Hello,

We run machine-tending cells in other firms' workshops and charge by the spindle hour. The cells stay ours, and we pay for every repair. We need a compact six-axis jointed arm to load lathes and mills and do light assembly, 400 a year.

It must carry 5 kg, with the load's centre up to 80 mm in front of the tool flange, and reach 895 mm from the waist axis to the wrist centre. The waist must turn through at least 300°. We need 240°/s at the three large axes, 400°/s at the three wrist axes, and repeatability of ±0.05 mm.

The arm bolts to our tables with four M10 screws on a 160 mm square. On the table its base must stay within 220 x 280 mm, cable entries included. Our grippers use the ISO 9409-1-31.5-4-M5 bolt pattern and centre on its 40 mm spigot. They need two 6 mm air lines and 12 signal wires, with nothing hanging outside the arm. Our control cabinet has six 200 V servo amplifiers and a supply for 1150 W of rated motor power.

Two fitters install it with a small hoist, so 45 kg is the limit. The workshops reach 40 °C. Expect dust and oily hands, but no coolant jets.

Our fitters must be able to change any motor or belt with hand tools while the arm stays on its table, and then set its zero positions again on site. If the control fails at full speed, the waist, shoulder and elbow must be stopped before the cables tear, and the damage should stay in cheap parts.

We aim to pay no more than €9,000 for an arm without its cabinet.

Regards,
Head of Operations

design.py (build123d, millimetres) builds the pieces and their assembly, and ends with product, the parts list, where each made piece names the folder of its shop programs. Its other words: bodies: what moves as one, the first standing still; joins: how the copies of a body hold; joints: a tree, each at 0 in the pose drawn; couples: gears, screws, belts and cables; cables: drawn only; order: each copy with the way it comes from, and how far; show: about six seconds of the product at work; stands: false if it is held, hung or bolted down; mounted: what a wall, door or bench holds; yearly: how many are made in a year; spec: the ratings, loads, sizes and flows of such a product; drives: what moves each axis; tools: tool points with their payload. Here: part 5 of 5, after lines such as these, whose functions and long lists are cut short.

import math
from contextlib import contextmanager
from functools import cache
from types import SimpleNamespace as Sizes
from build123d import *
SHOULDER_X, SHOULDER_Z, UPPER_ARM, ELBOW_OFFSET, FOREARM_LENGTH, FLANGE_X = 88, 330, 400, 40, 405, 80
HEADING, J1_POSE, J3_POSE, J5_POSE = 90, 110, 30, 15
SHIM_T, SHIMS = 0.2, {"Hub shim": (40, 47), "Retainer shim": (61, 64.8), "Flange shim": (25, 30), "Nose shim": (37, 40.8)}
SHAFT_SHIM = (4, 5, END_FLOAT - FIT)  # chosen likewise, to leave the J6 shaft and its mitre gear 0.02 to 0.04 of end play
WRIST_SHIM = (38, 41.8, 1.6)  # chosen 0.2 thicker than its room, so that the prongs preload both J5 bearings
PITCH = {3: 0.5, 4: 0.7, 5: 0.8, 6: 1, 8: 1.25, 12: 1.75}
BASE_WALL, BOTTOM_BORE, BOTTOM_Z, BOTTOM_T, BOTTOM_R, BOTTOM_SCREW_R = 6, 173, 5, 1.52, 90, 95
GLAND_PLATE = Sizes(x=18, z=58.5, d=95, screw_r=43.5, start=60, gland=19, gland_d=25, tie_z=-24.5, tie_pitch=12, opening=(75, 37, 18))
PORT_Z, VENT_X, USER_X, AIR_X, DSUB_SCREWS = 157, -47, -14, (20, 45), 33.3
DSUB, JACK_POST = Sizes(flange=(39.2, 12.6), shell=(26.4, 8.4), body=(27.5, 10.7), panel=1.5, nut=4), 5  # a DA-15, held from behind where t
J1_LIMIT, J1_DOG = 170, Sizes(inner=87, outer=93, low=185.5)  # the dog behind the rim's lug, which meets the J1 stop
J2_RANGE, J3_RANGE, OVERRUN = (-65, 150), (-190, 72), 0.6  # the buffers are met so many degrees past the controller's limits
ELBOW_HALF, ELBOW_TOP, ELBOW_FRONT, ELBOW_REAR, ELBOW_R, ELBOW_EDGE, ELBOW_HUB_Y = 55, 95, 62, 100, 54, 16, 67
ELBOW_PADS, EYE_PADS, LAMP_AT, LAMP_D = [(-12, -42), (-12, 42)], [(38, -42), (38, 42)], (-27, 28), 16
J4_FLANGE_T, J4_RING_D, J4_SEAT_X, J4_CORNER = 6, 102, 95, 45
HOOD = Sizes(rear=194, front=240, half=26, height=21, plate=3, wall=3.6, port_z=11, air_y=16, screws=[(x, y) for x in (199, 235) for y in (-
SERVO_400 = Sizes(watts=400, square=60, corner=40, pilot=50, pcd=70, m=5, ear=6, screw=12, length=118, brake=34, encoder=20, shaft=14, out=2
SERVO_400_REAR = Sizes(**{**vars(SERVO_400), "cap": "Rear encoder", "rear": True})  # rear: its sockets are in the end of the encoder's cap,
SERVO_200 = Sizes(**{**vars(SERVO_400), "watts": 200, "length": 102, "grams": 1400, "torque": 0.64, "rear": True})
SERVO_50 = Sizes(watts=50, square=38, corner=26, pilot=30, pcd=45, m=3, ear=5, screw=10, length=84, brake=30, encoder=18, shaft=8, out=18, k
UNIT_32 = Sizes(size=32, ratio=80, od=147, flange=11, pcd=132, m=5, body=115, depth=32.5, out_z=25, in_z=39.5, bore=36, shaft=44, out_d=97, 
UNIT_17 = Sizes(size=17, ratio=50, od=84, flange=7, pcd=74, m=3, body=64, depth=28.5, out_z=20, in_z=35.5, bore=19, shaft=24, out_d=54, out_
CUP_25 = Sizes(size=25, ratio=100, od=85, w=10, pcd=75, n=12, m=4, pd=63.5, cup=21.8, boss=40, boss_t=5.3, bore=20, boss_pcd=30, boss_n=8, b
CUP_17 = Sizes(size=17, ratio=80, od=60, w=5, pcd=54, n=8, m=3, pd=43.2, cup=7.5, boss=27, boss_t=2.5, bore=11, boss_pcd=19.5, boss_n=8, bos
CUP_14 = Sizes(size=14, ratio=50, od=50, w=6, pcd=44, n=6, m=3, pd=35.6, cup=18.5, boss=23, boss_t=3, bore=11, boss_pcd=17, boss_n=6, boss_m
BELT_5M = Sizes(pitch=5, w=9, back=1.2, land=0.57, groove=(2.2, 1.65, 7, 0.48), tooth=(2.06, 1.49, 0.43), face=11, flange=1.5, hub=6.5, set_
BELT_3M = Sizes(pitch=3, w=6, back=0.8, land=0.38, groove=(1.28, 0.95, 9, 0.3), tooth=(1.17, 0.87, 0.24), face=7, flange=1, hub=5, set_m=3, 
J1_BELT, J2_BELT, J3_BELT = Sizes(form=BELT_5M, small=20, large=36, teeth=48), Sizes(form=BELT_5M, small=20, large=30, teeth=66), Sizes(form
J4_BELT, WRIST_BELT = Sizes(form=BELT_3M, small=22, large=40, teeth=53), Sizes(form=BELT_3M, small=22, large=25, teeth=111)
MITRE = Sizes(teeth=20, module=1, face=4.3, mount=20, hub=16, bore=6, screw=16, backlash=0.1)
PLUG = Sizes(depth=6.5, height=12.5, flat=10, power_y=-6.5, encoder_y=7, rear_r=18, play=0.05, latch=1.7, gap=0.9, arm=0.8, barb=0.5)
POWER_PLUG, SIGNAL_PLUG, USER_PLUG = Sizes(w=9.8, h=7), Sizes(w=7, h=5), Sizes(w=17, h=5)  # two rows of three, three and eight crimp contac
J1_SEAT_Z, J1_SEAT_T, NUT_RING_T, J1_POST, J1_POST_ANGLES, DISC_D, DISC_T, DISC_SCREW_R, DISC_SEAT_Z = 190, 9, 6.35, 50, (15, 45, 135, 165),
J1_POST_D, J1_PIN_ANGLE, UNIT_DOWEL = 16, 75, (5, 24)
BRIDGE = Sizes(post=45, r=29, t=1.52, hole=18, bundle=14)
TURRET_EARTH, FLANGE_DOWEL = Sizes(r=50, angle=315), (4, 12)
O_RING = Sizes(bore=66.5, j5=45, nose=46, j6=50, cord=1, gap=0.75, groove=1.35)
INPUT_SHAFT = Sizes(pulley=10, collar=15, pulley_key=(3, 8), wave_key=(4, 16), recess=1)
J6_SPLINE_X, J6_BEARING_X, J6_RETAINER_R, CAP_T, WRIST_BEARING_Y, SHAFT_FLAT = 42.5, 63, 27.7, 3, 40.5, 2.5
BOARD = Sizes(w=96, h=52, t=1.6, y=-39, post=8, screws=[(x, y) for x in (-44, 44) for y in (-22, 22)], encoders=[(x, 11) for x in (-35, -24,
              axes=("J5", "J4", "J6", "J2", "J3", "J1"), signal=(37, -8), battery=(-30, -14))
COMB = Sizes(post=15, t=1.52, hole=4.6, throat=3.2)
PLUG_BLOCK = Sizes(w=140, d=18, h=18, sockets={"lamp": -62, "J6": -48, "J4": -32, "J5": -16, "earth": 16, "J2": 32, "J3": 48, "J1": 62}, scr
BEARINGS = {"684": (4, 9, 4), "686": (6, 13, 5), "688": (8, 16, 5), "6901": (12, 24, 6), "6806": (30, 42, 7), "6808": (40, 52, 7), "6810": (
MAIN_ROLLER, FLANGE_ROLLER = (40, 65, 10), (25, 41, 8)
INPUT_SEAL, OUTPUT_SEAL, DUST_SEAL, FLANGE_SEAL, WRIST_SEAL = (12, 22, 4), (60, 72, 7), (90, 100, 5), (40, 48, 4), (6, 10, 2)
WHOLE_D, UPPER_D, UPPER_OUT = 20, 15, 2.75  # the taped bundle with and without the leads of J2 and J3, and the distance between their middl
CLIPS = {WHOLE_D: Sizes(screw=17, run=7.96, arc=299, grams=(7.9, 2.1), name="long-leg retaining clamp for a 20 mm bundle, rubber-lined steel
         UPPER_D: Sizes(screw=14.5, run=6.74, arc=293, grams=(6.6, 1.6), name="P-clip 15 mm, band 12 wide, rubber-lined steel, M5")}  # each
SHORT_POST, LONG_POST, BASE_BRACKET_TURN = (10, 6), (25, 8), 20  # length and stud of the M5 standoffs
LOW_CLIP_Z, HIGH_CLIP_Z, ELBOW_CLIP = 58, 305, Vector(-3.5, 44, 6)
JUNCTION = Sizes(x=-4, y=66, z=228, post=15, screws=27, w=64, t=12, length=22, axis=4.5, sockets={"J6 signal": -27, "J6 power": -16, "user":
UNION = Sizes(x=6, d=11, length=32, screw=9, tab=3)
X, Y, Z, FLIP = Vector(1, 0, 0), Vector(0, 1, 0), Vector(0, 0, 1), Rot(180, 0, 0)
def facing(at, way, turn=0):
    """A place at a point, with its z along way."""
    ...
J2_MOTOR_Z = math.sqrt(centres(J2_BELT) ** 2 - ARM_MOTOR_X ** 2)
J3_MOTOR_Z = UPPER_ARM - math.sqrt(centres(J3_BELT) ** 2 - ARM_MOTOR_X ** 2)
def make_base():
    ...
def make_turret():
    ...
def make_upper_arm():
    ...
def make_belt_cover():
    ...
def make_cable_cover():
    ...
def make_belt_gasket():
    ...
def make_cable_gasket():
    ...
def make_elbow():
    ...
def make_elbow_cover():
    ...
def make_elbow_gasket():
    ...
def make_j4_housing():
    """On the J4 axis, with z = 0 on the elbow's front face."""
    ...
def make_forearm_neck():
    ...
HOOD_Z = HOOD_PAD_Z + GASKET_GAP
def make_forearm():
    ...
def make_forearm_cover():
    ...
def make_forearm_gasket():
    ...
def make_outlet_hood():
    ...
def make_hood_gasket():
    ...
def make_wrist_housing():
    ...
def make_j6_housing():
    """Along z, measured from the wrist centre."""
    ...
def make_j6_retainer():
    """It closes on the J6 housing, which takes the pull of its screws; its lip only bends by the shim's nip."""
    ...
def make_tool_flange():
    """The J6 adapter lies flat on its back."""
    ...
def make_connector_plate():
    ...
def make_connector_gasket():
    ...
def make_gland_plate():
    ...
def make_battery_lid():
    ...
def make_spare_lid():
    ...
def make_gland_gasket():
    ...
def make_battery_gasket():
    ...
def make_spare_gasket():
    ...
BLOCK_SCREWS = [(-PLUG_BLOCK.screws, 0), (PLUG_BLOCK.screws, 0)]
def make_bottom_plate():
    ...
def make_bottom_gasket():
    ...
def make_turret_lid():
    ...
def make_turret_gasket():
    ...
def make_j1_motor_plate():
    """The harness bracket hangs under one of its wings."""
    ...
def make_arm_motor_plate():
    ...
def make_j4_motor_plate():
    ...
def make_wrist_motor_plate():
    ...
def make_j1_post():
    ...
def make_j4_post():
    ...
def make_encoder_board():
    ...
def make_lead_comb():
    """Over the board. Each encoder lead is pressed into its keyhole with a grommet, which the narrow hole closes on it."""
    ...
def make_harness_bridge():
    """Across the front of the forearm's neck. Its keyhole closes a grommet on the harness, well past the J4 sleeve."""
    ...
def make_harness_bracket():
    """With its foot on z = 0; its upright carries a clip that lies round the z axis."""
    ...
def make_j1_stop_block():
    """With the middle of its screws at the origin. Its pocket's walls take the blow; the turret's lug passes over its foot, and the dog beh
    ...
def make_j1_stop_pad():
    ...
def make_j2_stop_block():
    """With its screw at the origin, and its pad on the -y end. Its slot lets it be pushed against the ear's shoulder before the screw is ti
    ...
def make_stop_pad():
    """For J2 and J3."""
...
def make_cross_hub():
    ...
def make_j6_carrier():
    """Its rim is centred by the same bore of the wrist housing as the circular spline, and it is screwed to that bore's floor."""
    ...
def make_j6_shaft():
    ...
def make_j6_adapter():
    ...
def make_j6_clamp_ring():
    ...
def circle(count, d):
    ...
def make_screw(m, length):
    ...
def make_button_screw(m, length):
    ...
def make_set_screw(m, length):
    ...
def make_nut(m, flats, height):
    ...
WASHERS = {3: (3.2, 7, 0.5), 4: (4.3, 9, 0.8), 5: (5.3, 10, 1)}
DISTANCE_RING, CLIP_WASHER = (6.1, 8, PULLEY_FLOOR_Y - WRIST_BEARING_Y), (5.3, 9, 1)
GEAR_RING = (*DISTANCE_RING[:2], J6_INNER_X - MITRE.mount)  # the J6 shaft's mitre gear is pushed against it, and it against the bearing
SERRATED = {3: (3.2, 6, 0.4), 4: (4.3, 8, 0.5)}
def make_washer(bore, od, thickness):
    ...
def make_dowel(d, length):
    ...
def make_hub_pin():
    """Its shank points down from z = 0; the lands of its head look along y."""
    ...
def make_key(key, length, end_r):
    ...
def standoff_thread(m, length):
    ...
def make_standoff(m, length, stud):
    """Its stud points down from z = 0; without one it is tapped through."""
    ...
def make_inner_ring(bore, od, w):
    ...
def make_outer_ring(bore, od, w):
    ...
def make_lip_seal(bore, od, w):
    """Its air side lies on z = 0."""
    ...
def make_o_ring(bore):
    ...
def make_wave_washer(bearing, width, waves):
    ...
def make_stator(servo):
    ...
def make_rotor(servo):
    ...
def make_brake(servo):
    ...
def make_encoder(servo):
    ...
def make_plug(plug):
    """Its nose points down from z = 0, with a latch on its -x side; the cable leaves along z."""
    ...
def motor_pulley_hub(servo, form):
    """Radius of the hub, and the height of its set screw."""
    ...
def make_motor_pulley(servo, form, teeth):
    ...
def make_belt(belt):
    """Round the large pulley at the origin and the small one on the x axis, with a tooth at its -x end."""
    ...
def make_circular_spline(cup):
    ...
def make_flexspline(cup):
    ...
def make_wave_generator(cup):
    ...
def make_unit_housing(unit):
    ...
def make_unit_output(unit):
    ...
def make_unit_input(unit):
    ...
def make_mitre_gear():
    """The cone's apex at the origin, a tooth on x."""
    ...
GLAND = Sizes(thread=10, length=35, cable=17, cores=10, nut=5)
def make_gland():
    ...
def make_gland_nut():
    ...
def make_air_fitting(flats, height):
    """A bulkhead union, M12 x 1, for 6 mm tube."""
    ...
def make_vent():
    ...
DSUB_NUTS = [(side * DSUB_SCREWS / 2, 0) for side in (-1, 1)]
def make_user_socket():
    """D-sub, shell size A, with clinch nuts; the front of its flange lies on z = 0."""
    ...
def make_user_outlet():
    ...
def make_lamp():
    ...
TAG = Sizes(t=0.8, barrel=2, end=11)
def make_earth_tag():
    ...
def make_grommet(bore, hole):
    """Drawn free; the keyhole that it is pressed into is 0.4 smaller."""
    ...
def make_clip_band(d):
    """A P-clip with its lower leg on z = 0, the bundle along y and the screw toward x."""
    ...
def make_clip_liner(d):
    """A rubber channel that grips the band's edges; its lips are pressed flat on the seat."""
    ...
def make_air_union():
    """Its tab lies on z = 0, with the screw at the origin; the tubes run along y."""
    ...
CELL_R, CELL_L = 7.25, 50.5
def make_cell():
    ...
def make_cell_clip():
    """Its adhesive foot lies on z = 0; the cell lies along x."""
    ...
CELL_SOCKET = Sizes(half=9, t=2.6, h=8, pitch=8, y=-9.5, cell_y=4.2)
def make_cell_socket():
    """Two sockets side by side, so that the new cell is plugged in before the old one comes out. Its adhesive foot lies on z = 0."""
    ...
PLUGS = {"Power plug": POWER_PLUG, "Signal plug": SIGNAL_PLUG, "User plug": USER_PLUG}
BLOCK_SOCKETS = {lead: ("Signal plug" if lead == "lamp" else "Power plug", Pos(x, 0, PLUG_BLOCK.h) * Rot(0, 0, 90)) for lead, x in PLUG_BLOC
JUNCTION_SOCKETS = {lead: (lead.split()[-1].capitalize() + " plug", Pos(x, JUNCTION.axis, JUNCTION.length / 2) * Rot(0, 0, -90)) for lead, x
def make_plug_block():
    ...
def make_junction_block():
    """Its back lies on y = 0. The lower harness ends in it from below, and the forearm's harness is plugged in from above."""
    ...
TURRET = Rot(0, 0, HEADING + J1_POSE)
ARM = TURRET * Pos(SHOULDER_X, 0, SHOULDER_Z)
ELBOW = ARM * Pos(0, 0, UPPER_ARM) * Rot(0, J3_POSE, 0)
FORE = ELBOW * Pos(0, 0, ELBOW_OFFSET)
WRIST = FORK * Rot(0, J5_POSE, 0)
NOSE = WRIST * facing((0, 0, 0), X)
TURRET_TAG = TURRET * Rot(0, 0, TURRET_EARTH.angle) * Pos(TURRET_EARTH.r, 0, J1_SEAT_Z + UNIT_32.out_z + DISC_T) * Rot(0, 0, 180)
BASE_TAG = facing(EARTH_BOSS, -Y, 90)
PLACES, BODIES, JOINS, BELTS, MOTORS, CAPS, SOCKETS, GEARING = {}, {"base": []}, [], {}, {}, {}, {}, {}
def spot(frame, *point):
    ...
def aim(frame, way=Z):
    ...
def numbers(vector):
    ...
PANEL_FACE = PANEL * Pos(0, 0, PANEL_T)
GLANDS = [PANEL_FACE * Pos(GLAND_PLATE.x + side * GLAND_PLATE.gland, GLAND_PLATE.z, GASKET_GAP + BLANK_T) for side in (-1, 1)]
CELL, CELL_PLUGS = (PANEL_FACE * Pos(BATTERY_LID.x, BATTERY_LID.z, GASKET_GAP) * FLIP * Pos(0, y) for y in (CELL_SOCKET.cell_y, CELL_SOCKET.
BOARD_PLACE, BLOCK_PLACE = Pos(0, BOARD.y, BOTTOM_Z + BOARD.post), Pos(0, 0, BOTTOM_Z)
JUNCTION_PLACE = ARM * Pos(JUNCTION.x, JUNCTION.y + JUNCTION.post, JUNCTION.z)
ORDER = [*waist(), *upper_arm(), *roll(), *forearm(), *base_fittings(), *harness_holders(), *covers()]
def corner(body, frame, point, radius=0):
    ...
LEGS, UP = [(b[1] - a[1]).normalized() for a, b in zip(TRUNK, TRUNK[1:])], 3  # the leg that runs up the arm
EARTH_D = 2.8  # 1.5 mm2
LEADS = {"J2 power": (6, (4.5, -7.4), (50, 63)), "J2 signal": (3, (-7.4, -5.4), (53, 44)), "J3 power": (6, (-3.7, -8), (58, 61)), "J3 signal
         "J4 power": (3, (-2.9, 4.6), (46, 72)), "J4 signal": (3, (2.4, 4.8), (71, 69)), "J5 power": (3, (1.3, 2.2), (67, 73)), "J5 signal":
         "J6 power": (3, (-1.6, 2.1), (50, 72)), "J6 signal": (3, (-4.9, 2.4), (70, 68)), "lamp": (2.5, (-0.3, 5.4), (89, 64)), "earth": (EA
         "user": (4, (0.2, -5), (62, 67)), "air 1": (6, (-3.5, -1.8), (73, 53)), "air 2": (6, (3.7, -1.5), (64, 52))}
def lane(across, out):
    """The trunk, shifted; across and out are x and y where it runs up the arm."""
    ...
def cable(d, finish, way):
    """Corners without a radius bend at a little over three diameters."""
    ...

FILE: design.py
def run(body, frame, *points):
    return [corner(body, frame, p) for p in points]


def rising(start, heights, way):
    """From a point in the base, upright and then across to the foot of a lane."""
    foot, (knee, join) = way[0][1], heights
    return run("base", Location(), start, (start.X, start.Y, knee), (foot.X, foot.Y, join), foot)


def branch(way, k, distance):
    """A corner on a lane, so far past its corner k."""
    return way[k][0], way[k][1] + LEGS[k] * distance, 0


def plug_end(body, place, reach):
    """The last corner, reach from a plug, and the cable's end."""
    return run(body, place, (0, 0, PLUG.height + reach), (0, 0, PLUG.height))


def junction_ends(lead):
    """Where a line to the forearm ends under the junction, and where it goes on above it."""
    if lead.startswith("air"):
        middle = Vector(UNION.x * (1 if lead == "air 2" else -1), JUNCTION.y + UNION.d / 2 + 0.5, JUNCTION.z)
        return [run("upper arm", ARM, middle + Z * way * (UNION.length / 2 + 8), middle + Z * way * 2) for way in (-1, 1)]
    place = JUNCTION_PLACE * JUNCTION_SOCKETS[lead][1]
    return run("upper arm", place, (0, 0, -JUNCTION.length - 8), (0, 0, -JUNCTION.length)), plug_end("upper arm", place, 8)

def harness():
    orange, green, blue, earth, base = "#d9701e rubber", "#3c8a4a rubber", "#3f7fc4 plastic", "#9ab82c rubber", Location()
    block = {lead: spot(BLOCK_PLACE * place, 0, 0, PLUG.height) for lead, (_, place) in BLOCK_SOCKETS.items()}
    board = dict(zip(BOARD.axes, (spot(BOARD_PLACE, x, y, BOARD.t) for x, y in BOARD.encoders)))
    leads, ways = [], {lead: lane(*at) for lead, (_, at, _) in LEADS.items()}

    def lay(lead, finish, start, *rest, first=()):
        leads.append(cable(LEADS[lead][0], finish, [*first, *rising(start, LEADS[lead][2], ways[lead]), *rest]))

    def to_forearm(lead, finish, start, *rest, first=()):
        way, (below, above) = ways[lead], junction_ends(lead)
        lay(lead, finish, start, *way[1:UP + 1], branch(way, UP, JUNCTION.z - (40 if lead == "user" else 65)), *below, first=first)
        leads.append(cable(LEADS[lead][0], finish, [*above[::-1], branch(way, UP, HIGH_CLIP_Z - (32 if lead == "user" else 14)), *way[UP + 1:], *rest]))

    def to_elbow(way):
        """Over the junction, and on past the elbow's clip."""
        over = [("upper arm", branch(way, UP, JUNCTION.z + z)[1] + aim(ARM, Y * out), 0) for z, out in ((-50, 0), (-20, 9), (20, 9), (50, 0))]
        return [*way[1:UP + 1], *over, *way[UP + 1:7], ("elbow", way[6][1] + LEGS[6] * (way[6][1] - spot(ELBOW, ELBOW_CLIP - Y * 15)).dot(-LEGS[6]), 0)]

    for k, (kind, finish, starts) in enumerate((("power", orange, block), ("signal", green, board))):
        start, end, z = starts["J1"], plug_end("base", SOCKETS["J1"][k], (21.5, 11)[k]), (62, 46)[k]
        leads.append(cable((6, 3)[k], finish, [*run("base", base, start, (start.X, start.Y, z), (end[0][1].X, end[0][1].Y, z)), *end]))
        for joint, z, reach in (("J2", J2_MOTOR_Z, 24), ("J3", J3_MOTOR_Z, 34)):
            way = ways[f"{joint} {kind}"]
            lay(f"{joint} {kind}", finish, starts[joint], *way[1:UP + 1], branch(way, UP, z - 30), *plug_end("upper arm", SOCKETS[joint][k], reach))
        lay(f"J4 {kind}", finish, starts["J4"], *to_elbow(ways[f"J4 {kind}"]), *run("elbow", ELBOW, ((-32, 15, 12), (-22, 2, 32))[k]), *plug_end("elbow", SOCKETS["J4"][k], (12.2, 7.5)[k]))
        for joint, side in (("J5", 1), ("J6", -1)):
            to_forearm(f"{joint} {kind}", finish, starts[joint], branch(ways[f"{joint} {kind}"], 8, (163, 159)[k]), *run("forearm", FORE, (200, side * (20, 28)[k], 3)), *plug_end("forearm", SOCKETS[joint][k], 28))
    lay("lamp", "black rubber", block["lamp"], *to_elbow(ways["lamp"]), *run("elbow", ELBOW * Pos(*LAMP_AT, 0), (0, 0, 26), (0, 20, 44), (0, 20, 80), (0, 12.5, ELBOW_TOP - 6), (0, LAMP_D / 2, ELBOW_TOP - 6)))
    for lead, finish, x, inner, y in (("user", "grey rubber", USER_X, DSUB.panel + 10, 0), ("air 1", blue, AIR_X[0], 4, -HOOD.air_y), ("air 2", blue, AIR_X[1], 4, HOOD.air_y)):
        port = HOOD_Z + HOOD.port_z
        to_forearm(lead, finish, Vector(x, -70, PORT_Z), branch(ways[lead], 8, 181), *run("forearm", FORE, (212, y, port), (HOOD.front - (4 if y else 6), y, port)), first=run("base", PANEL_FACE, (x, PORT_Z, -inner)))
    top, turn = ways["earth"][0][1], spot(TURRET_TAG, TAG.end + 10, 0, TAG.barrel + 0.1)
    lay("earth", earth, block["earth"], *run("turret", base, (top.X, top.Y, 262), (turn.X, turn.Y, 262), turn), *run("turret", TURRET_TAG, (TAG.end, 0, TAG.barrel + 0.1)))
    for gland, end in zip(GLANDS, (spot(BLOCK_PLACE, 0, 0, PLUG_BLOCK.h + 2), spot(BOARD_PLACE, *BOARD.signal, BOARD.t))):
        start = spot(gland, 0, 0, -GLAND.thread + 2)  # the sheath ends inside the gland, and the cores go on
        leads.append(cable(GLAND.cable, "black rubber", run("base", gland, (0, 0, GLAND.length - 1), (0, 0, -GLAND.thread))))
        leads.append(cable(GLAND.cores, "black rubber", [corner("base", base, start), corner("base", base, (start.X, end.Y, start.Z), 31), corner("base", base, (start.X, end.Y, end.Z))]))
    s, header = CELL_SOCKET, spot(BOARD_PLACE, *BOARD.battery, BOARD.t)
    for finish, side in (("red rubber", -1), ("black rubber", 1)):
        out, x, y = CELL_R + 2 + side, -CELL_L / 2, s.cell_y - s.y
        leads.append(cable(1, finish, [*run("base", CELL_PLUGS, (x, y, out), (x - 5, y, out), (x - 5, side, 16), (side - s.pitch / 2, side, 16), (side - s.pitch / 2, 0, s.h - 5))]))
        start, y = spot(CELL_PLUGS, s.half, 0, s.h / 2 + side), -84 + side  # a loop lets the lid come a hand's width out
        leads.append(cable(1.5, finish, run("base", base, start, start + X * 8, (start.X + 8, y, start.Z), (start.X + 8, y, 76), (6, y, 76), (6, y, 108), (header.X + side, y, 108), (header.X + side, header.Y, 50), header + X * side)))
    tag, x = spot(BASE_TAG, TAG.end, 0, TAG.barrel + 0.1), -PLUG_BLOCK.screws
    leads.append(cable(EARTH_D, earth, run("base", base, tag, tag + Z * 10, (x, -60, tag.Z + 10), (x, -30, BOTTOM_Z + 10), (x, -PLUG_BLOCK.d / 2, BOTTOM_Z + 10))))
    return leads


def copies(name, piece):
    return [place * piece for place in PLACES[name]]


if __name__ == "__main__":
    assembly = Compound(children=[
        *copies("Base", make_base()),  # Base
        *copies("Turret", make_turret()),  # Turret
        *copies("Upper arm", make_upper_arm()),  # Upper arm
        *copies("Belt cover", make_belt_cover()),  # Belt cover
        *copies("Cable cover", make_cable_cover()),  # Cable cover
        *copies("Elbow", make_elbow()),  # Elbow
        *copies("Elbow cover", make_elbow_cover()),  # Elbow cover
        *copies("Forearm neck", make_forearm_neck()),  # Forearm neck
        *copies("Forearm", make_forearm()),  # Forearm
        *copies("Forearm cover", make_forearm_cover()),  # Forearm cover
        *copies("Outlet hood", make_outlet_hood()),  # Outlet hood
        *copies("J4 housing", make_j4_housing()),  # J4 housing
        *copies("Wrist housing", make_wrist_housing()),  # Wrist housing
        *copies("J6 housing", make_j6_housing()),  # J6 housing
        *copies("J6 retainer", make_j6_retainer()),  # J6 retainer
        *copies("Cartridge cap", make_cartridge_cap()),  # Cartridge cap
        *copies("Cartridge retainer", make_cartridge_retainer()),  # Cartridge retainer
        *copies("J1 pulley", make_j1_pulley()),  # J1 pulley
        *copies("Arm pulley", make_arm_pulley()),  # Arm pulley
        *copies("J4 pulley", make_j4_pulley()),  # J4 pulley
        *copies("Wrist pulley", make_wrist_pulley()),  # Wrist pulley
        *copies("J5 cap", make_j5_cap()),  # J5 cap
        *copies("Cross hub", make_cross_hub()),  # Cross hub
        *copies("J6 carrier", make_j6_carrier()),  # J6 carrier
        *copies("J4 sleeve", make_j4_sleeve()),  # J4 sleeve
        *copies("J1 disc", make_j1_disc()),  # J1 disc
        *copies("Cartridge housing", make_cartridge_housing()),  # Cartridge housing
        *copies("Support hub", make_support_hub()),  # Support hub
        *copies("Output hub", make_output_hub()),  # Output hub
        *copies("Input shaft", make_input_shaft()),  # Input shaft
        *copies("Main adapter", make_main_adapter()),  # Main adapter
        *copies("Main clamp ring", make_main_clamp_ring()),  # Main clamp ring
        *copies("J5 hub", make_j5_hub()),  # J5 hub
        *copies("J5 shaft", make_j5_shaft()),  # J5 shaft
        *copies("J5 adapter", make_j5_adapter()),  # J5 adapter
        *copies("Cross shaft", make_cross_shaft()),  # Cross shaft
        *copies("J6 shaft", make_j6_shaft()),  # J6 shaft
        *copies("J6 adapter", make_j6_adapter()),  # J6 adapter
        *copies("J6 clamp ring", make_j6_clamp_ring()),  # J6 clamp ring
        *copies("Tool flange", make_tool_flange()),  # Tool flange
        *copies("J1 stop block", make_j1_stop_block()),  # J1 stop block
        *copies("J2 stop block", make_j2_stop_block()),  # J2 stop block
        *copies("Connector plate", make_connector_plate()),  # Connector plate
        *copies("Gland plate", make_gland_plate()),  # Gland plate
        *copies("Battery lid", make_battery_lid()),  # Battery lid
        *copies("Spare lid", make_spare_lid()),  # Spare lid
        *copies("Turret lid", make_turret_lid()),  # Turret lid
        *copies("Bottom plate", make_bottom_plate()),  # Bottom plate
        *copies("Lead comb", make_lead_comb()),  # Lead comb
        *copies("J1 nut ring", make_j1_nut_ring()),  # J1 nut ring
        *copies("J1 motor plate", make_j1_motor_plate()),  # J1 motor plate
        *copies("Arm motor plate", make_arm_motor_plate()),  # Arm motor plate
        *copies("J4 motor plate", make_j4_motor_plate()),  # J4 motor plate
        *copies("Wrist motor plate", make_wrist_motor_plate()),  # Wrist motor plate
        *copies("Bottom gasket", make_bottom_gasket()),  # Bottom gasket
        *copies("Connector gasket", make_connector_gasket()),  # Connector gasket
        *copies("Gland gasket", make_gland_gasket()),  # Gland gasket
        *copies("Battery gasket", make_battery_gasket()),  # Battery gasket
        *copies("Spare gasket", make_spare_gasket()),  # Spare gasket
        *copies("Turret gasket", make_turret_gasket()),  # Turret gasket
        *copies("Belt gasket", make_belt_gasket()),  # Belt gasket
        *copies("Cable gasket", make_cable_gasket()),  # Cable gasket
        *copies("Elbow gasket", make_elbow_gasket()),  # Elbow gasket
        *copies("Forearm gasket", make_forearm_gasket()),  # Forearm gasket
        *copies("Hood gasket", make_hood_gasket()),  # Hood gasket
        *copies("Stop pad", make_stop_pad()),  # Stop pad
        *copies("J1 stop pad", make_j1_stop_pad()),  # J1 stop pad
        *copies("J1 post", make_j1_post()),  # J1 post
        *copies("J4 post", make_j4_post()),  # J4 post
        *copies("J4 mouth", make_j4_mouth()),  # J4 mouth
        *copies("Harness bridge", make_harness_bridge()),  # Harness bridge
        *copies("Harness bracket", make_harness_bracket()),  # Harness bracket
        *copies("J1 sleeve", make_j1_sleeve()),  # J1 sleeve
        *copies("Support sleeve", make_support_sleeve()),  # Support sleeve
        *copies("Encoder board", make_encoder_board()),  # Encoder board
        *copies("Stator 400 W", make_stator(SERVO_400)),  # Stator 400 W
        *copies("Rotor 400 W", make_rotor(SERVO_400)),  # Rotor 400 W
        *copies("Brake 400 W", make_brake(SERVO_400)),  # Brake 400 W
        *copies("Encoder 400 W", make_encoder(SERVO_400)),  # Encoder 400 W
        *copies("Rear encoder 400 W", make_encoder(SERVO_400_REAR)),  # Rear encoder 400 W
        *copies("Stator 200 W", make_stator(SERVO_200)),  # Stator 200 W
        *copies("Rotor 200 W", make_rotor(SERVO_200)),  # Rotor 200 W
        *copies("Brake 200 W", make_brake(SERVO_200)),  # Brake 200 W
        *copies("Encoder 200 W", make_encoder(SERVO_200)),  # Encoder 200 W
        *copies("Stator 50 W", make_stator(SERVO_50)),  # Stator 50 W
        *copies("Rotor 50 W", make_rotor(SERVO_50)),  # Rotor 50 W
        *copies("Brake 50 W", make_brake(SERVO_50)),  # Brake 50 W
        *copies("Encoder 50 W", make_encoder(SERVO_50)),  # Encoder 50 W
        *copies("J1 unit housing", make_unit_housing(UNIT_32)),  # J1 unit housing
        *copies("J1 unit output", make_unit_output(UNIT_32)),  # J1 unit output
        *copies("J1 unit input", make_unit_input(UNIT_32)),  # J1 unit input
        *copies("J4 unit housing", make_unit_housing(UNIT_17)),  # J4 unit housing
        *copies("J4 unit output", make_unit_output(UNIT_17)),  # J4 unit output
        *copies("J4 unit input", make_unit_input(UNIT_17)),  # J4 unit input
        *copies("Circular spline 25", make_circular_spline(CUP_25)),  # Circular spline 25
        *copies("Flexspline 25", make_flexspline(CUP_25)),  # Flexspline 25
        *copies("Wave generator 25", make_wave_generator(CUP_25)),  # Wave generator 25
        *copies("Circular spline 17", make_circular_spline(CUP_17)),  # Circular spline 17
        *copies("Flexspline 17", make_flexspline(CUP_17)),  # Flexspline 17
        *copies("Wave generator 17", make_wave_generator(CUP_17)),  # Wave generator 17
        *copies("Circular spline 14", make_circular_spline(CUP_14)),  # Circular spline 14
        *copies("Flexspline 14", make_flexspline(CUP_14)),  # Flexspline 14
        *copies("Wave generator 14", make_wave_generator(CUP_14)),  # Wave generator 14
        *copies("Bearing 684 outer ring", make_outer_ring(*BEARINGS["684"])),  # Bearing 684 outer ring
        *copies("Bearing 684 inner ring", make_inner_ring(*BEARINGS["684"])),  # Bearing 684 inner ring
        *copies("Bearing 686 outer ring", make_outer_ring(*BEARINGS["686"])),  # Bearing 686 outer ring
        *copies("Bearing 686 inner ring", make_inner_ring(*BEARINGS["686"])),  # Bearing 686 inner ring
        *copies("Bearing 688 outer ring", make_outer_ring(*BEARINGS["688"])),  # Bearing 688 outer ring
        *copies("Bearing 688 inner ring", make_inner_ring(*BEARINGS["688"])),  # Bearing 688 inner ring
        *copies("Bearing 6901 outer ring", make_outer_ring(*BEARINGS["6901"])),  # Bearing 6901 outer ring
        *copies("Bearing 6901 inner ring", make_inner_ring(*BEARINGS["6901"])),  # Bearing 6901 inner ring
        *copies("Bearing 6806 outer ring", make_outer_ring(*BEARINGS["6806"])),  # Bearing 6806 outer ring
        *copies("Bearing 6806 inner ring", make_inner_ring(*BEARINGS["6806"])),  # Bearing 6806 inner ring
        *copies("Bearing 6808 outer ring", make_outer_ring(*BEARINGS["6808"])),  # Bearing 6808 outer ring
        *copies("Bearing 6808 inner ring", make_inner_ring(*BEARINGS["6808"])),  # Bearing 6808 inner ring
        *copies("Bearing 6810 outer ring", make_outer_ring(*BEARINGS["6810"])),  # Bearing 6810 outer ring
        *copies("Bearing 6810 inner ring", make_inner_ring(*BEARINGS["6810"])),  # Bearing 6810 inner ring
        *copies("Main roller bearing outer ring", make_outer_ring(*MAIN_ROLLER)),  # Main roller bearing outer ring
        *copies("Main roller bearing inner ring", make_inner_ring(*MAIN_ROLLER)),  # Main roller bearing inner ring
        *copies("Flange roller bearing outer ring", make_outer_ring(*FLANGE_ROLLER)),  # Flange roller bearing outer ring
        *copies("Flange roller bearing inner ring", make_inner_ring(*FLANGE_ROLLER)),  # Flange roller bearing inner ring
        *copies("Input seal", make_lip_seal(*INPUT_SEAL)),  # Input seal
        *copies("Output seal", make_lip_seal(*OUTPUT_SEAL)),  # Output seal
        *copies("Dust seal", make_lip_seal(*DUST_SEAL)),  # Dust seal
        *copies("Flange seal", make_lip_seal(*FLANGE_SEAL)),  # Flange seal
        *copies("Wrist seal", make_lip_seal(*WRIST_SEAL)),  # Wrist seal
        *copies("O-ring", make_o_ring(O_RING.bore)),  # O-ring
        *copies("J5 O-ring", make_o_ring(O_RING.j5)),  # J5 O-ring
        *copies("J6 O-ring", make_o_ring(O_RING.j6)),  # J6 O-ring
        *copies("Nose O-ring", make_o_ring(O_RING.nose)),  # Nose O-ring
        *copies("Wave washer 6810", make_wave_washer("6810", 3.5, 5)),  # Wave washer 6810
        *copies("Wrist shim", make_washer(*WRIST_SHIM)),  # Wrist shim
        *copies("Distance ring", make_washer(*DISTANCE_RING)),  # Distance ring
        *copies("Gear ring", make_washer(*GEAR_RING)),  # Gear ring
        *copies("Shaft shim", make_washer(*SHAFT_SHIM)),  # Shaft shim
        *copies("Hub shim", make_washer(*SHIMS["Hub shim"], SHIM_T)),  # Hub shim
        *copies("Retainer shim", make_washer(*SHIMS["Retainer shim"], SHIM_T)),  # Retainer shim
        *copies("Flange shim", make_washer(*SHIMS["Flange shim"], SHIM_T)),  # Flange shim
        *copies("Nose shim", make_washer(*SHIMS["Nose shim"], SHIM_T)),  # Nose shim
        *copies("J1 belt", make_belt(J1_BELT)),  # J1 belt
        *copies("J2 belt", make_belt(J2_BELT)),  # J2 belt
        *copies("J3 belt", make_belt(J3_BELT)),  # J3 belt
        *copies("J4 belt", make_belt(J4_BELT)),  # J4 belt
        *copies("Wrist belt", make_belt(WRIST_BELT)),  # Wrist belt
        *copies("J1 motor pulley", make_motor_pulley(SERVO_400, BELT_5M, J1_BELT.small)),  # J1 motor pulley
        *copies("J2 motor pulley", make_motor_pulley(SERVO_400, BELT_5M, J2_BELT.small)),  # J2 motor pulley
        *copies("J3 motor pulley", make_motor_pulley(SERVO_200, BELT_5M, J3_BELT.small)),  # J3 motor pulley
        *copies("Small motor pulley", make_motor_pulley(SERVO_50, BELT_3M, WRIST_BELT.small)),  # Small motor pulley
        *copies("Mitre gear", make_mitre_gear()),  # Mitre gear
        *copies("Key 3x8", make_key(*INPUT_SHAFT.pulley_key, 0)),  # Key 3x8
        *copies("Key 4x16", make_key(*INPUT_SHAFT.wave_key, 2)),  # Key 4x16
        *copies("End washer", make_washer(4.3, 12, 1)),  # End washer
        *copies("Clip washer", make_washer(*CLIP_WASHER)),  # Clip washer
        *copies("Flange dowel", make_dowel(*FLANGE_DOWEL)),  # Flange dowel
        *copies("Hub pin", make_hub_pin()),  # Hub pin
        *copies("Unit dowel", make_dowel(*UNIT_DOWEL)),  # Unit dowel
        *copies("Bridge post", make_standoff(3, BRIDGE.post, 6)),  # Bridge post
        *copies("Jack post", make_standoff(3, JACK_POST, 5)),  # Jack post
        *copies("Board post", make_standoff(3, BOARD.post, 0)),  # Board post
        *copies("Comb post", make_standoff(3, COMB.post, 5)),  # Comb post
        *copies("Junction post", make_standoff(3, JUNCTION.post, 5)),  # Junction post
        *copies("Short post", make_standoff(5, *SHORT_POST)),  # Short post
        *copies("Long post", make_standoff(5, *LONG_POST)),  # Long post
        *copies("Grommet", make_grommet(3, COMB.hole)),  # Grommet
        *copies("Harness grommet", make_grommet(BRIDGE.bundle, BRIDGE.hole)),  # Harness grommet
        *copies("Clip band 20", make_clip_band(WHOLE_D)),  # Clip band 20
        *copies("Clip liner 20", make_clip_liner(WHOLE_D)),  # Clip liner 20
        *copies("Clip band 15", make_clip_band(UPPER_D)),  # Clip band 15
        *copies("Clip liner 15", make_clip_liner(UPPER_D)),  # Clip liner 15
        *copies("Power plug", make_plug(POWER_PLUG)),  # Power plug
        *copies("Signal plug", make_plug(SIGNAL_PLUG)),  # Signal plug
        *copies("User plug", make_plug(USER_PLUG)),  # User plug
        *copies("Plug block", make_plug_block()),  # Plug block
        *copies("Junction block", make_junction_block()),  # Junction block
        *copies("Air union", make_air_union()),  # Air union
        *copies("Earth tag", make_earth_tag()),  # Earth tag
        *copies("Gland", make_gland()),  # Gland
        *copies("Gland nut", make_gland_nut()),  # Gland nut
        *copies("Air inlet", make_air_fitting(17, 14)),  # Air inlet
        *copies("Air outlet", make_air_fitting(14, 7)),  # Air outlet
        *copies("Vent", make_vent()),  # Vent
        *copies("User socket", make_user_socket()),  # User socket
        *copies("User outlet", make_user_outlet()),  # User outlet
        *copies("Lamp", make_lamp()),  # Lamp
        *copies("Cell", make_cell()),  # Cell
        *copies("Cell clip", make_cell_clip()),  # Cell clip
        *copies("Cell socket", make_cell_socket()),  # Cell socket
        *copies("Serrated washer M3", make_washer(*SERRATED[3])),  # Serrated washer M3
        *copies("Serrated washer M4", make_washer(*SERRATED[4])),  # Serrated washer M4
        *copies("Button screw M3x3", make_button_screw(3, 3)),  # Button screw M3x3
        *copies("Button screw M3x5", make_button_screw(3, 5)),  # Button screw M3x5
        *copies("Button screw M3x6", make_button_screw(3, 6)),  # Button screw M3x6
        *copies("Button screw M3x8", make_button_screw(3, 8)),  # Button screw M3x8
        *copies("Button screw M3x14", make_button_screw(3, 14)),  # Button screw M3x14
        *copies("Button screw M4x4", make_button_screw(4, 4)),  # Button screw M4x4
        *copies("Button screw M4x6", make_button_screw(4, 6)),  # Button screw M4x6
        *copies("Button screw M4x8", make_button_screw(4, 8)),  # Button screw M4x8
        *copies("Button screw M6x16", make_button_screw(6, 16)),  # Button screw M6x16
        *copies("Screw M3x6", make_screw(3, 6)),  # Screw M3x6
        *copies("Screw M3x8", make_screw(3, 8)),  # Screw M3x8
        *copies("Screw M3x10", make_screw(3, 10)),  # Screw M3x10
        *copies("Screw M3x12", make_screw(3, 12)),  # Screw M3x12
        *copies("Screw M3x16", make_screw(3, 16)),  # Screw M3x16
        *copies("Screw M4x10", make_screw(4, 10)),  # Screw M4x10
        *copies("Screw M4x12", make_screw(4, 12)),  # Screw M4x12
        *copies("Screw M4x14", make_screw(4, 14)),  # Screw M4x14
        *copies("Screw M4x16", make_screw(4, 16)),  # Screw M4x16
        *copies("Screw M4x30", make_screw(4, 30)),  # Screw M4x30
        *copies("Screw M4x35", make_screw(4, 35)),  # Screw M4x35
        *copies("Screw M5x5", make_screw(5, 5)),  # Screw M5x5
        *copies("Screw M5x6", make_screw(5, 6)),  # Screw M5x6
        *copies("Screw M5x10", make_screw(5, 10)),  # Screw M5x10
        *copies("Screw M5x12", make_screw(5, 12)),  # Screw M5x12
        *copies("Screw M5x16", make_screw(5, 16)),  # Screw M5x16
        *copies("Screw M5x18", make_screw(5, 18)),  # Screw M5x18
        *copies("Screw M5x25", make_screw(5, 25)),  # Screw M5x25
        *copies("Screw M5x65", make_screw(5, 65)),  # Screw M5x65
        *copies("Screw M6x16", make_screw(6, 16)),  # Screw M6x16
        *copies("Screw M6x20", make_screw(6, 20)),  # Screw M6x20
        *copies("Set screw M3x4", make_set_screw(3, 4)),  # Set screw M3x4
        *copies("Set screw M3x5", make_set_screw(3, 5)),  # Set screw M3x5
        *copies("Set screw M3x6", make_set_screw(3, 6)),  # Set screw M3x6
        *copies("Set screw M4x5", make_set_screw(4, 5)),  # Set screw M4x5
        *copies("Set screw M5x5", make_set_screw(5, 5)),  # Set screw M5x5
        *copies("Set screw M8x10", make_set_screw(8, 10)),  # Set screw M8x10
        *copies("Washer M3", make_washer(*WASHERS[3])),  # Washer M3
        *copies("Washer M4", make_washer(*WASHERS[4])),  # Washer M4
        *copies("Washer M5", make_washer(*WASHERS[5])),  # Washer M5
        *copies("Nut M5", make_nut(5, 8, 4.7)),  # Nut M5
    ])


def made(material, finish, *names):
    return {name: {"folder": name.lower().replace(" ", "_"), "material": material, "finish": finish} for name in names}


def sold(bought, material, finish, grams, *threads, **more):
    return {"bought": bought, "material": material, "finish": finish, "grams": grams, **({"threads": list(threads)} if threads else {}), **more}


def thread(m, place, length, male=False, pitch=None):
    """From a place, against its z."""
    return {"male": male, "d": m, "pitch": pitch or PITCH[m], "from": numbers(place.position), "to": numbers(spot(place, 0, 0, -length))}


def servo_pieces(s):
    name = f"AC servo motor {s.watts} W, 200 V, {s.torque} N m, 7000 rpm at most, {s.square} square, with 24 V brake and 17-bit absolute encoder"
    return {f"Stator {s.watts} W": sold(name, "steel", "black paint", round(0.5 * s.grams)), f"Rotor {s.watts} W": sold(name, "steel", "bright steel", round(0.16 * s.grams)),
            f"Brake {s.watts} W": sold(name, "steel", "dark grey paint", round(0.29 * s.grams)), f"{s.cap} {s.watts} W": sold(name, "PBT-GF30", "#a8231b plastic", round(0.05 * s.grams))}


def unit_pieces(joint, u):
    name = f"strain wave reducer, hollow-shaft unit with output bearing, size {u.size}, {u.ratio}:1, {u.torque} N m mean, {u.peak} N m peak, greased for life, {u.seals}"
    return {f"{joint} unit housing": sold(name, "steel", "grey steel", u.grams[0]),
            f"{joint} unit output": sold(name, "alloy steel", "bright steel", u.grams[1], *[thread(u.m, Pos(x, y, u.out_z), 2.4 * u.m) for x, y in circle(12, u.out_pcd)]),
            f"{joint} unit input": sold(name, "bearing steel", "bright steel", u.grams[2], *[thread(u.in_m, Pos(x, y, -u.in_z) * FLIP, 5.5) for x, y in circle(6, u.in_pcd)])}


def cup_pieces(k):
    name = f"strain wave reducer, {k.kind} cup set, size {k.size}, {k.ratio}:1, {k.torque} N m mean, {k.peak} N m peak"
    set_screw = [thread(4, facing((0, k.hub_d / 2, -k.hub_out / 2), Y), (k.hub_d - k.shaft) / 2)] * bool(k.key)
    return {f"{part} {k.size}": sold(name, material, finish, grams, *set_screw * (part == "Wave generator")) for part, material, finish, grams in
            zip(("Circular spline", "Flexspline", "Wave generator"), ("cast iron", "alloy steel", "bearing steel"), ("grey steel", "bright steel", "bright steel"), k.grams)}


def ring_pieces(name, bought, grams):
    return {f"{name} {ring_name} ring": sold(bought, "bearing steel", "bright steel", round(share * grams, 1)) for ring_name, share in (("outer", 0.62), ("inner", 0.38))}


def belt_piece(belt, grams):
    form = belt.form
    return sold(f"timing belt round-tooth {form.pitch} mm, {form.w} wide, endless, {belt.teeth * form.pitch} long, {belt.teeth} teeth", "rubber", "black rubber", grams, flexible=True)


def pulley_piece(servo, form, teeth, grams):
    hub, z = motor_pulley_hub(servo, form)
    return sold(f"timing pulley HTD {form.pitch}M, {teeth} teeth, {form.w} mm belt, bore {servo.shaft}, keyway", "aluminium", "aluminium", grams, thread(form.set_m, facing((0, hub, z), Y), hub - servo.shaft / 2))


def standoff_piece(m, length, stud, grams):
    ends = [thread(m, Location(), stud, male=True), thread(m, Pos(0, 0, length), standoff_thread(m, length))] if stud else [thread(m, Pos(0, 0, length), length)]
    return sold(f"{'male-female ' * bool(stud)}hexagon standoff M{m} x {length}{f' + {stud}' * bool(stud)}, steel", "steel", "zinc steel", grams, *ends)

# The foundry delivers the six load-bearing castings solution treated and aged to T6.
PAINT, STANDARDS = "#e4e3da paint", {"Screw": "ISO4762", "Button screw": "ISO7380", "Set screw": "ISO4026", "Washer": "ISO7089", "Nut": "ISO4032"}
PIECES = {
    **made("aluminium A356", PAINT, "Base", "Turret", "Upper arm", "Belt cover", "Cable cover", "Elbow", "Elbow cover", "Forearm neck", "Forearm", "Forearm cover", "Outlet hood"),
    **made("aluminium 6061-T6", PAINT, "J4 housing", "Wrist housing", "J6 housing", "J6 retainer"),
    **made("aluminium 6061-T6", "aluminium", "Cartridge cap", "Cartridge retainer", "J1 pulley", "J4 pulley", "Wrist pulley", "J5 cap", "Cross hub", "J6 carrier", "J4 sleeve",
           "J1 post", "J4 post", "J1 motor plate", "Arm motor plate", "J4 motor plate", "Wrist motor plate"),
    **made("steel C45", "bright steel", "J1 disc", "Cartridge housing", "Support hub", "Output hub", "Input shaft", "Main adapter", "Main clamp ring", "J5 hub", "J5 shaft", "J5 adapter", "Cross shaft", "J6 shaft", "J6 adapter", "J6 clamp ring"),
    **made("steel C45", "blackened steel", "Tool flange", "Arm pulley"),
    **made("alloy steel 42CrMo4", "zinc steel", "J1 stop block"),
    **made("steel C45", "zinc steel", "J2 stop block"),
    **made("steel DC01", PAINT, "Connector plate", "Gland plate", "Battery lid", "Spare lid", "Turret lid"),
    **made("steel DC01", "zinc steel", "Bottom plate", "Lead comb", "Harness bridge", "Harness bracket"),
    **made("mild steel S235", "zinc steel", "J1 nut ring"),
    **made("rubber NBR", "black rubber", "Bottom gasket", "Connector gasket", "Gland gasket", "Battery gasket", "Spare gasket", "Turret gasket", "Belt gasket", "Cable gasket", "Elbow gasket", "Forearm gasket", "Hood gasket"),
    **made("TPU", "black rubber", "Stop pad", "J1 stop pad"),
    **made("acetal (POM)", "white plastic", "J1 sleeve", "Support sleeve", "J4 mouth"),
    **made("FR4", "green", "Encoder board"),
    **servo_pieces(SERVO_400), **servo_pieces(SERVO_400_REAR), **servo_pieces(SERVO_200), **servo_pieces(SERVO_50),
    **unit_pieces("J1", UNIT_32), **unit_pieces("J4", UNIT_17), **cup_pieces(CUP_25), **cup_pieces(CUP_17), **cup_pieces(CUP_14),
    **{f"Bearing {size} {ring_name} ring": {"bought": f"BEARING {size}"} for size in ("684", "686", "688", "6901") for ring_name in ("outer", "inner")},
    **ring_pieces("Bearing 6806", "thin section bearing 30 x 42 x 7, radial, 2.9 kN, rubber-sealed", 26),
    **ring_pieces("Bearing 6808", "thin section bearing 40 x 52 x 7, radial, 3.4 kN, rubber-sealed", 33),
    **ring_pieces("Bearing 6810", "thin section bearing 50 x 65 x 7, radial, 6.1 kN, rubber-sealed", 52),
    **ring_pieces("Main roller bearing", "crossed roller bearing RB4010, 40 x 65 x 10, preloaded", 150),
    **ring_pieces("Flange roller bearing", "crossed roller bearing RB2508, 25 x 41 x 8, preloaded", 50),
    **{f"{name} seal": sold("rotary shaft seal {} x {} x {}, type A, nbr".format(*size), "rubber", "black rubber", grams)
       for name, size, grams in (("Input", INPUT_SEAL, 2), ("Output", OUTPUT_SEAL, 14), ("Dust", DUST_SEAL, 12), ("Flange", FLANGE_SEAL, 4), ("Wrist", WRIST_SEAL, 0.2))},
    **{name: {"bought": f"ORING {bore}x{O_RING.cord}"} for name, bore in (("O-ring", O_RING.bore), ("J5 O-ring", O_RING.j5), ("J6 O-ring", O_RING.j6), ("Nose O-ring", O_RING.nose))},
    "Wave washer 6810": sold("wave spring washer for bearing 6810, 64.4 x 57.4 x 0.5, five waves, 3 high when free, 120 N", "spring steel", "bright steel", 2.6, flexible=True),
    "Wrist shim": sold("precision shim ring {} x {} x {}, steel, chosen in steps of 0.02".format(*WRIST_SHIM), "steel", "bright steel", 3),
    "Distance ring": sold("distance ring 6 x 8 x 3, steel", "steel", "bright steel", 0.5),
    "Gear ring": sold("distance ring 6 x 8 x 1, steel", "steel", "bright steel", 0.2),
    "Shaft shim": sold("precision shim ring {} x {} x {:.2f}, steel, chosen in steps of 0.01".format(*SHAFT_SHIM), "spring steel", "bright steel", 0.01),
    **{f"Serrated washer M{m}": sold(f"serrated lock washer DIN6798 A M{m}", "spring steel", "zinc steel", grams) for m, grams in zip(SERRATED, (0.06, 0.14))},
    "J1 belt": belt_piece(J1_BELT, 8), "J2 belt": belt_piece(J2_BELT, 11), "J3 belt": belt_piece(J3_BELT, 18), "J4 belt": belt_piece(J4_BELT, 2.5), "Wrist belt": belt_piece(WRIST_BELT, 5),
    "J1 motor pulley": pulley_piece(SERVO_400, BELT_5M, J1_BELT.small, 25), "J2 motor pulley": pulley_piece(SERVO_400, BELT_5M, J2_BELT.small, 25),
    "J3 motor pulley": pulley_piece(SERVO_200, BELT_5M, J3_BELT.small, 42), "Small motor pulley": pulley_piece(SERVO_50, BELT_3M, WRIST_BELT.small, 9),
    "Mitre gear": sold("mitre bevel gear, module 1, 20 teeth, bore 6, hardened", "steel C45", "blackened steel", 18, thread(3, facing((MITRE.hub / 2, 0, MITRE.screw), X), 5)),
    "Key 3x8": sold("parallel key DIN6885 B 3 x 3 x 8, steel C45", "steel C45", "bright steel", 0.5), "Key 4x16": sold("parallel key DIN6885 A 4 x 4 x 16, steel C45", "steel C45", "bright steel", 1.9),
    "End washer": sold("large washer ISO7093 M4, 12 x 1", "steel", "zinc steel", 0.8), "Clip washer": sold("small-series washer ISO7092, 5.3 x 9 x 1", "steel", "zinc steel", 0.3),
    "Hub pin": sold("diamond locating pin, head 5 g6 x 4 with 1.2 lands and a tapered tip, shank 5 m6 x 8, hardened", "hardened steel, 60 HRC", "ground steel", 1.6),
    **{name: sold(f"precision shim ring {bore} x {od} x {SHIM_T}, steel, chosen in steps of 0.01", "spring steel", "bright steel", round(0.00617 * SHIM_T * (od ** 2 - bore ** 2), 2)) for name, (bore, od) in SHIMS.items()},
    **{name: sold("hardened dowel pin {} m6 x {}, steel, ISO 8734".format(*size), "hardened steel, 60 HRC", "ground steel", grams) for name, size, grams in (("Flange dowel", FLANGE_DOWEL, 1.2), ("Unit dowel", UNIT_DOWEL, 3.7))},
    "Bridge post": standoff_piece(3, BRIDGE.post, 6, 9), "Jack post": standoff_piece(3, JACK_POST, 5, 1), "Board post": standoff_piece(3, BOARD.post, 0, 1.2), "Comb post": standoff_piece(3, COMB.post, 5, 2.9),
    "Junction post": standoff_piece(3, JUNCTION.post, 5, 2.9), "Short post": standoff_piece(5, *SHORT_POST, 4), "Long post": standoff_piece(5, *LONG_POST, 14),
    "Grommet": sold("rubber grommet for a 5 mm hole, 5 x 3, 1.5 mm panel", "rubber", "black rubber", 0.2, flexible=True),
    "Harness grommet": sold("split rubber grommet for an 18 mm hole, 18 x 14, 1.5 mm panel", "rubber", "black rubber", 1, flexible=True),
    **{f"Clip {part} {d}": sold(clip.name, material, finish, grams, **more) for d, clip in CLIPS.items()
       for (part, material, finish, more), grams in zip((("band", "zinc steel", "zinc steel", {}), ("liner", "rubber", "black rubber", {"flexible": True})), clip.grams)},
    **{name: sold(f"latching crimp plug with strain relief, keyed, {rating}", "PA6 V0", "black plastic", grams)
       for name, grams, rating in zip(PLUGS, (3, 1.5, 3), ("6 pins at 3 mm, 250 V, 9 A", "6 pins at 2 mm, 30 V, 2 A", "16 pins at 2 mm, 30 V, 2 A"))},
    "Plug block": sold("distribution block, 250 V, 12 A, with seven power sockets and one signal socket for latching plugs, and an earth lead", "PA6 V0", "grey plastic", 70, *[thread(3, Pos(x, y) * FLIP, 6) for x, y in BLOCK_SCREWS]),
    "Junction block": sold("wire-to-wire socket block, 250 V, 9 A, with two power and three signal sockets for latching plugs", "PA6 V0", "grey plastic", 22),
    "Air union": sold("push-in straight union with a fixing tab, 6 mm tube, 10 bar", "PBT-GF30", "white plastic", 5),
    "Earth tag": sold("ring terminal M4, bare, for 1.5 to 2.5 mm2", "copper", "tin", 0.7),
    "Gland": sold("heavy cable gland M25 x 1.5 with a ribbed cap, nylon, for 13 to 18 mm cable", "PA6", "black plastic", 24, thread(GLAND_PLATE.gland_d, Location(), GLAND.thread, male=True, pitch=1.5)),
    "Gland nut": sold("locknut M25 x 1.5, nylon", "PA6", "black plastic", 2, thread(GLAND_PLATE.gland_d, Pos(0, 0, GLAND.nut), GLAND.nut, pitch=1.5)),
    "Air inlet": sold("push-in bulkhead union M12 x 1, 6 mm tube, 10 bar", "brass", "nickel", 18, thread(12, Location(), 7, male=True, pitch=1)),
    "Air outlet": sold("push-in bulkhead union M12 x 1, short, 6 mm tube, 10 bar", "brass", "nickel", 9, thread(12, Location(), 7, male=True, pitch=1)),
    "Vent": sold("breather plug M12 x 1", "brass", "nickel", 14, thread(12, Location(), 6, male=True, pitch=1)),
    "User socket": sold("D-sub panel socket with M3 clinch nuts, 15 pins, 30 V, 1 A", "steel", "nickel", 9, *[thread(3, Pos(x, y), DSUB.nut) for x, y in DSUB_NUTS]),
    "User outlet": sold("circular panel socket M12, 15 pins, 30 V, 1 A", "brass", "nickel", 7, thread(12, Location(), 6, male=True, pitch=1)),
    "Lamp": sold("panel indicator lamp 16 mm, LED, 24 V DC, 0.5 W, orange", "PC", "#f28a14 plastic", 5, thread(LAMP_D, Location(), 7, male=True, pitch=1)),
    "Cell": sold("lithium cell ER14505, 3.6 V, 2.4 Ah, with protection diode, lead and plug", "steel", "#6a3fa0 plastic", 19),
    "Cell socket": sold("twin 2-pin battery socket, self-adhesive, with a 300 mm lead and plug", "PA6", "white plastic", 3),
    "Cell clip": sold("self-adhesive clip for an AA cell", "PA6", "black plastic", 1.8),
    **{name: {"bought": f"{STANDARDS[kind]} {size}"} for name in PLACES for kind, _, size in [name.rpartition(" ")] if kind in STANDARDS},
}

# Name, fixed link, moving link, frame, axis, range from this pose, reducer, rated and peak N m, degrees a second.
# Rated is the motor's torque through belt and reducer at 65 to 70 %; peak is three times that, or what the reducer bears if that is less.
# Stretched level, with 5 kg at the allowed wrist moment, J2 needs 124 N m. 5 kg at 100 mm from the flange asks 9.1 N m of J4 and J5;
# the allowed wrist moments of 12, 12 and 7 N m are for moves with pauses, at up to 1.3 times rated torque. J1 to J3 have buffered hard stops just past their ranges.
AXES = [("J1", "base", "turret", TURRET * Pos(0, 0, J1_SEAT_Z), Z, (-J1_LIMIT - J1_POSE, J1_LIMIT - J1_POSE), UNIT_32, 119, 304, 270),
        ("J2", "turret", "upper arm", ARM, Y, J2_RANGE, CUP_25, 133, 204, 280),
        ("J3", "upper arm", "elbow", ELBOW, Y, [limit - J3_POSE for limit in J3_RANGE], CUP_25, 53, 159, 300),
        ("J4", "elbow", "forearm", FORE * Pos(J4_SEAT_X, 0, 0), X, (-190, 190), UNIT_17, 9.4, 28, 450),
        ("J5", "forearm", "wrist", WRIST, Y, (-135 - J5_POSE, 135 - J5_POSE), CUP_17, 10.2, 29, 450),
        ("J6", "wrist", "flange", WRIST * Pos(J6_BEARING_X, 0, 0), X, (-360, 360), CUP_14, 6.1, 18, 720)]


def hinge(name, on, moves, frame, way, **more):
    return {"name": name, "type": "hinge", "on": on, "moves": moves, "at": numbers(frame.position), "axis": numbers(aim(frame, way)), **more}


JOINTS, COUPLES = [], []
for name, on, moves, frame, way, limits, reducer, *_ in AXES:
    drive, carrier = BELTS[name], "upper arm" if name == "J2" else on  # the J2 drive rides on the link that it moves
    JOINTS += [hinge(name, on, moves, frame, way, range=list(limits)), hinge(name + " input", carrier, name + " input", frame, way),
               hinge(name + " motor", drive.body, name + " motor", drive.axis, Z * (-1 if name in ("J2", "J3", "J5") else 1))]
    COUPLES.append({"follows": name + " input", "drive": name, "ratio": reducer.ratio * (1 if name == "J2" else -1), "between": GEARING[name], "unit": True})
    if name == "J6":  # the cross shaft runs in the forearm, so its motor also turns with J5; here it is counted from the wrist
        JOINTS.append(hinge("J6 cross shaft", "wrist", "J6 cross shaft", WRIST, Y))
        COUPLES.append({"follows": "J6 cross shaft", "drive": "J6 input", "ratio": -1, "between": ["Mitre gear-2", "Mitre gear-1"]})
    COUPLES.append({"follows": name + " motor", "drive": "J6 cross shaft" if name == "J6" else name + " input", "between": [drive.small, drive.large], "belt": drive.belt})

product = {
    "name": "Six-axis industrial arm, 5 kg, 895 mm reach",
    "yearly": 400,
    "pieces": PIECES,
    "bodies": BODIES,
    "joins": JOINS,
    "joints": JOINTS,
    "couples": COUPLES,
    "drives": [{"joint": name, "by": MOTORS[name], "rated": rated, "peak": peak, "speed": speed, "brake": True, **({"with": "J5"} if name == "J6" else {})} for name, *_, rated, peak, speed in AXES],
    "tools": [{"on": "Tool flange-1", "at": numbers(spot(NOSE, 0, 0, FLANGE_X)), "payload_kg": 5}],
    # The controller stands in a cabinet of its own. It holds the breaker, the six amplifiers, the fused supplies and the two-channel stop circuit,
    # whose two contactors cut the amplifiers and the brake supply. Its power cable ends on the plug block, its signal cable on the encoder board.
    # Motor rails, 200 V three-phase, one amplifier each: J1 and J2 2.8 A (8.4 A peak), J3 1.6 A (4.8 A), J4 to J6 0.6 A (1.8 A); orange leads, each with an earth core.
    # Brake rail, 24 V, 1.7 A: one controller output a brake, through two cores of that motor's orange lead.
    # Lamp, 24 V, 20 mA: on with the contactors, by the thin black lead from the plug block.
    # Encoder rail, 5 V, 0.6 A, and one data pair an axis to its amplifier: through the encoder board and the green leads.
    # Backup rail, 3.6 V, 0.3 mA: from the cell through the twin socket on its lid and the red lead to the board, and through a diode to all six encoders.
    # Earth: from the plug block by a yellow-green lead of 1.5 mm2 each to a boss in the base and to the turret's disc; the panels by serrated washers, the bottom plate by its screws;
    # upper arm, elbow and forearm by the earth cores of their motors, whose bare aluminium plates lie on machined decks.
    # User line, 15 cores of 30 V and 1 A (grey), and two 6 mm air tubes for 5 bar (blue): from the connector plate to the outlet hood.
    # The J5 and J6 leads and the user line part at the junction block under the cable cover, and the air tubes at their unions. Unplugged there, the forearm's harness is drawn
    # through the elbow, one plug after the other, so that the J4 belt slips over it. The J1 belt passes over the harness's lower end, which is unplugged in the base.
    # The power cable is 17 across, with phases of 0.75 mm2. In the arm each lead is a loose bundle of fine-stranded FEP cores in a greased, braided sleeve.
    # The harness is taped where it is gripped: by a clip under the J1 sleeve and one over it, one each at the foot and the top of the upper arm, one in the elbow, and the bridge.
    # So each joint twists only the length between two grips, which is cut 15 over, and no plug or crimp moves. The turret's clip is closed before the turret goes on its disc.
    "cables": harness(),
    "order": ORDER,
    "show": [{"move": {"J1": -50, "J2": 40, "J3": -20, "J5": 25}, "seconds": 1.3},
             {"move": {"J2": 5, "J3": -35, "J5": 60, "J6": 90}, "seconds": 0.9},
             {"move": {"J1": -190, "J4": 90, "J5": -50, "J6": -180}, "seconds": 1.6},
             {"move": {"J2": 35, "J3": -60, "J4": 0, "J5": -20, "J6": 0}, "seconds": 1},
             {"move": {"J1": 0, "J2": 0, "J3": 0, "J5": 0}, "seconds": 1.6}],
    "stands": False,
    "mounted": ["Base-1"],
    "spec": {"grams": 38000, "volts": 200, "watts": 1150, "mates": [["Tool flange-1", "PCD 31.5"], ["Base-1", "holes 160"]]},
}
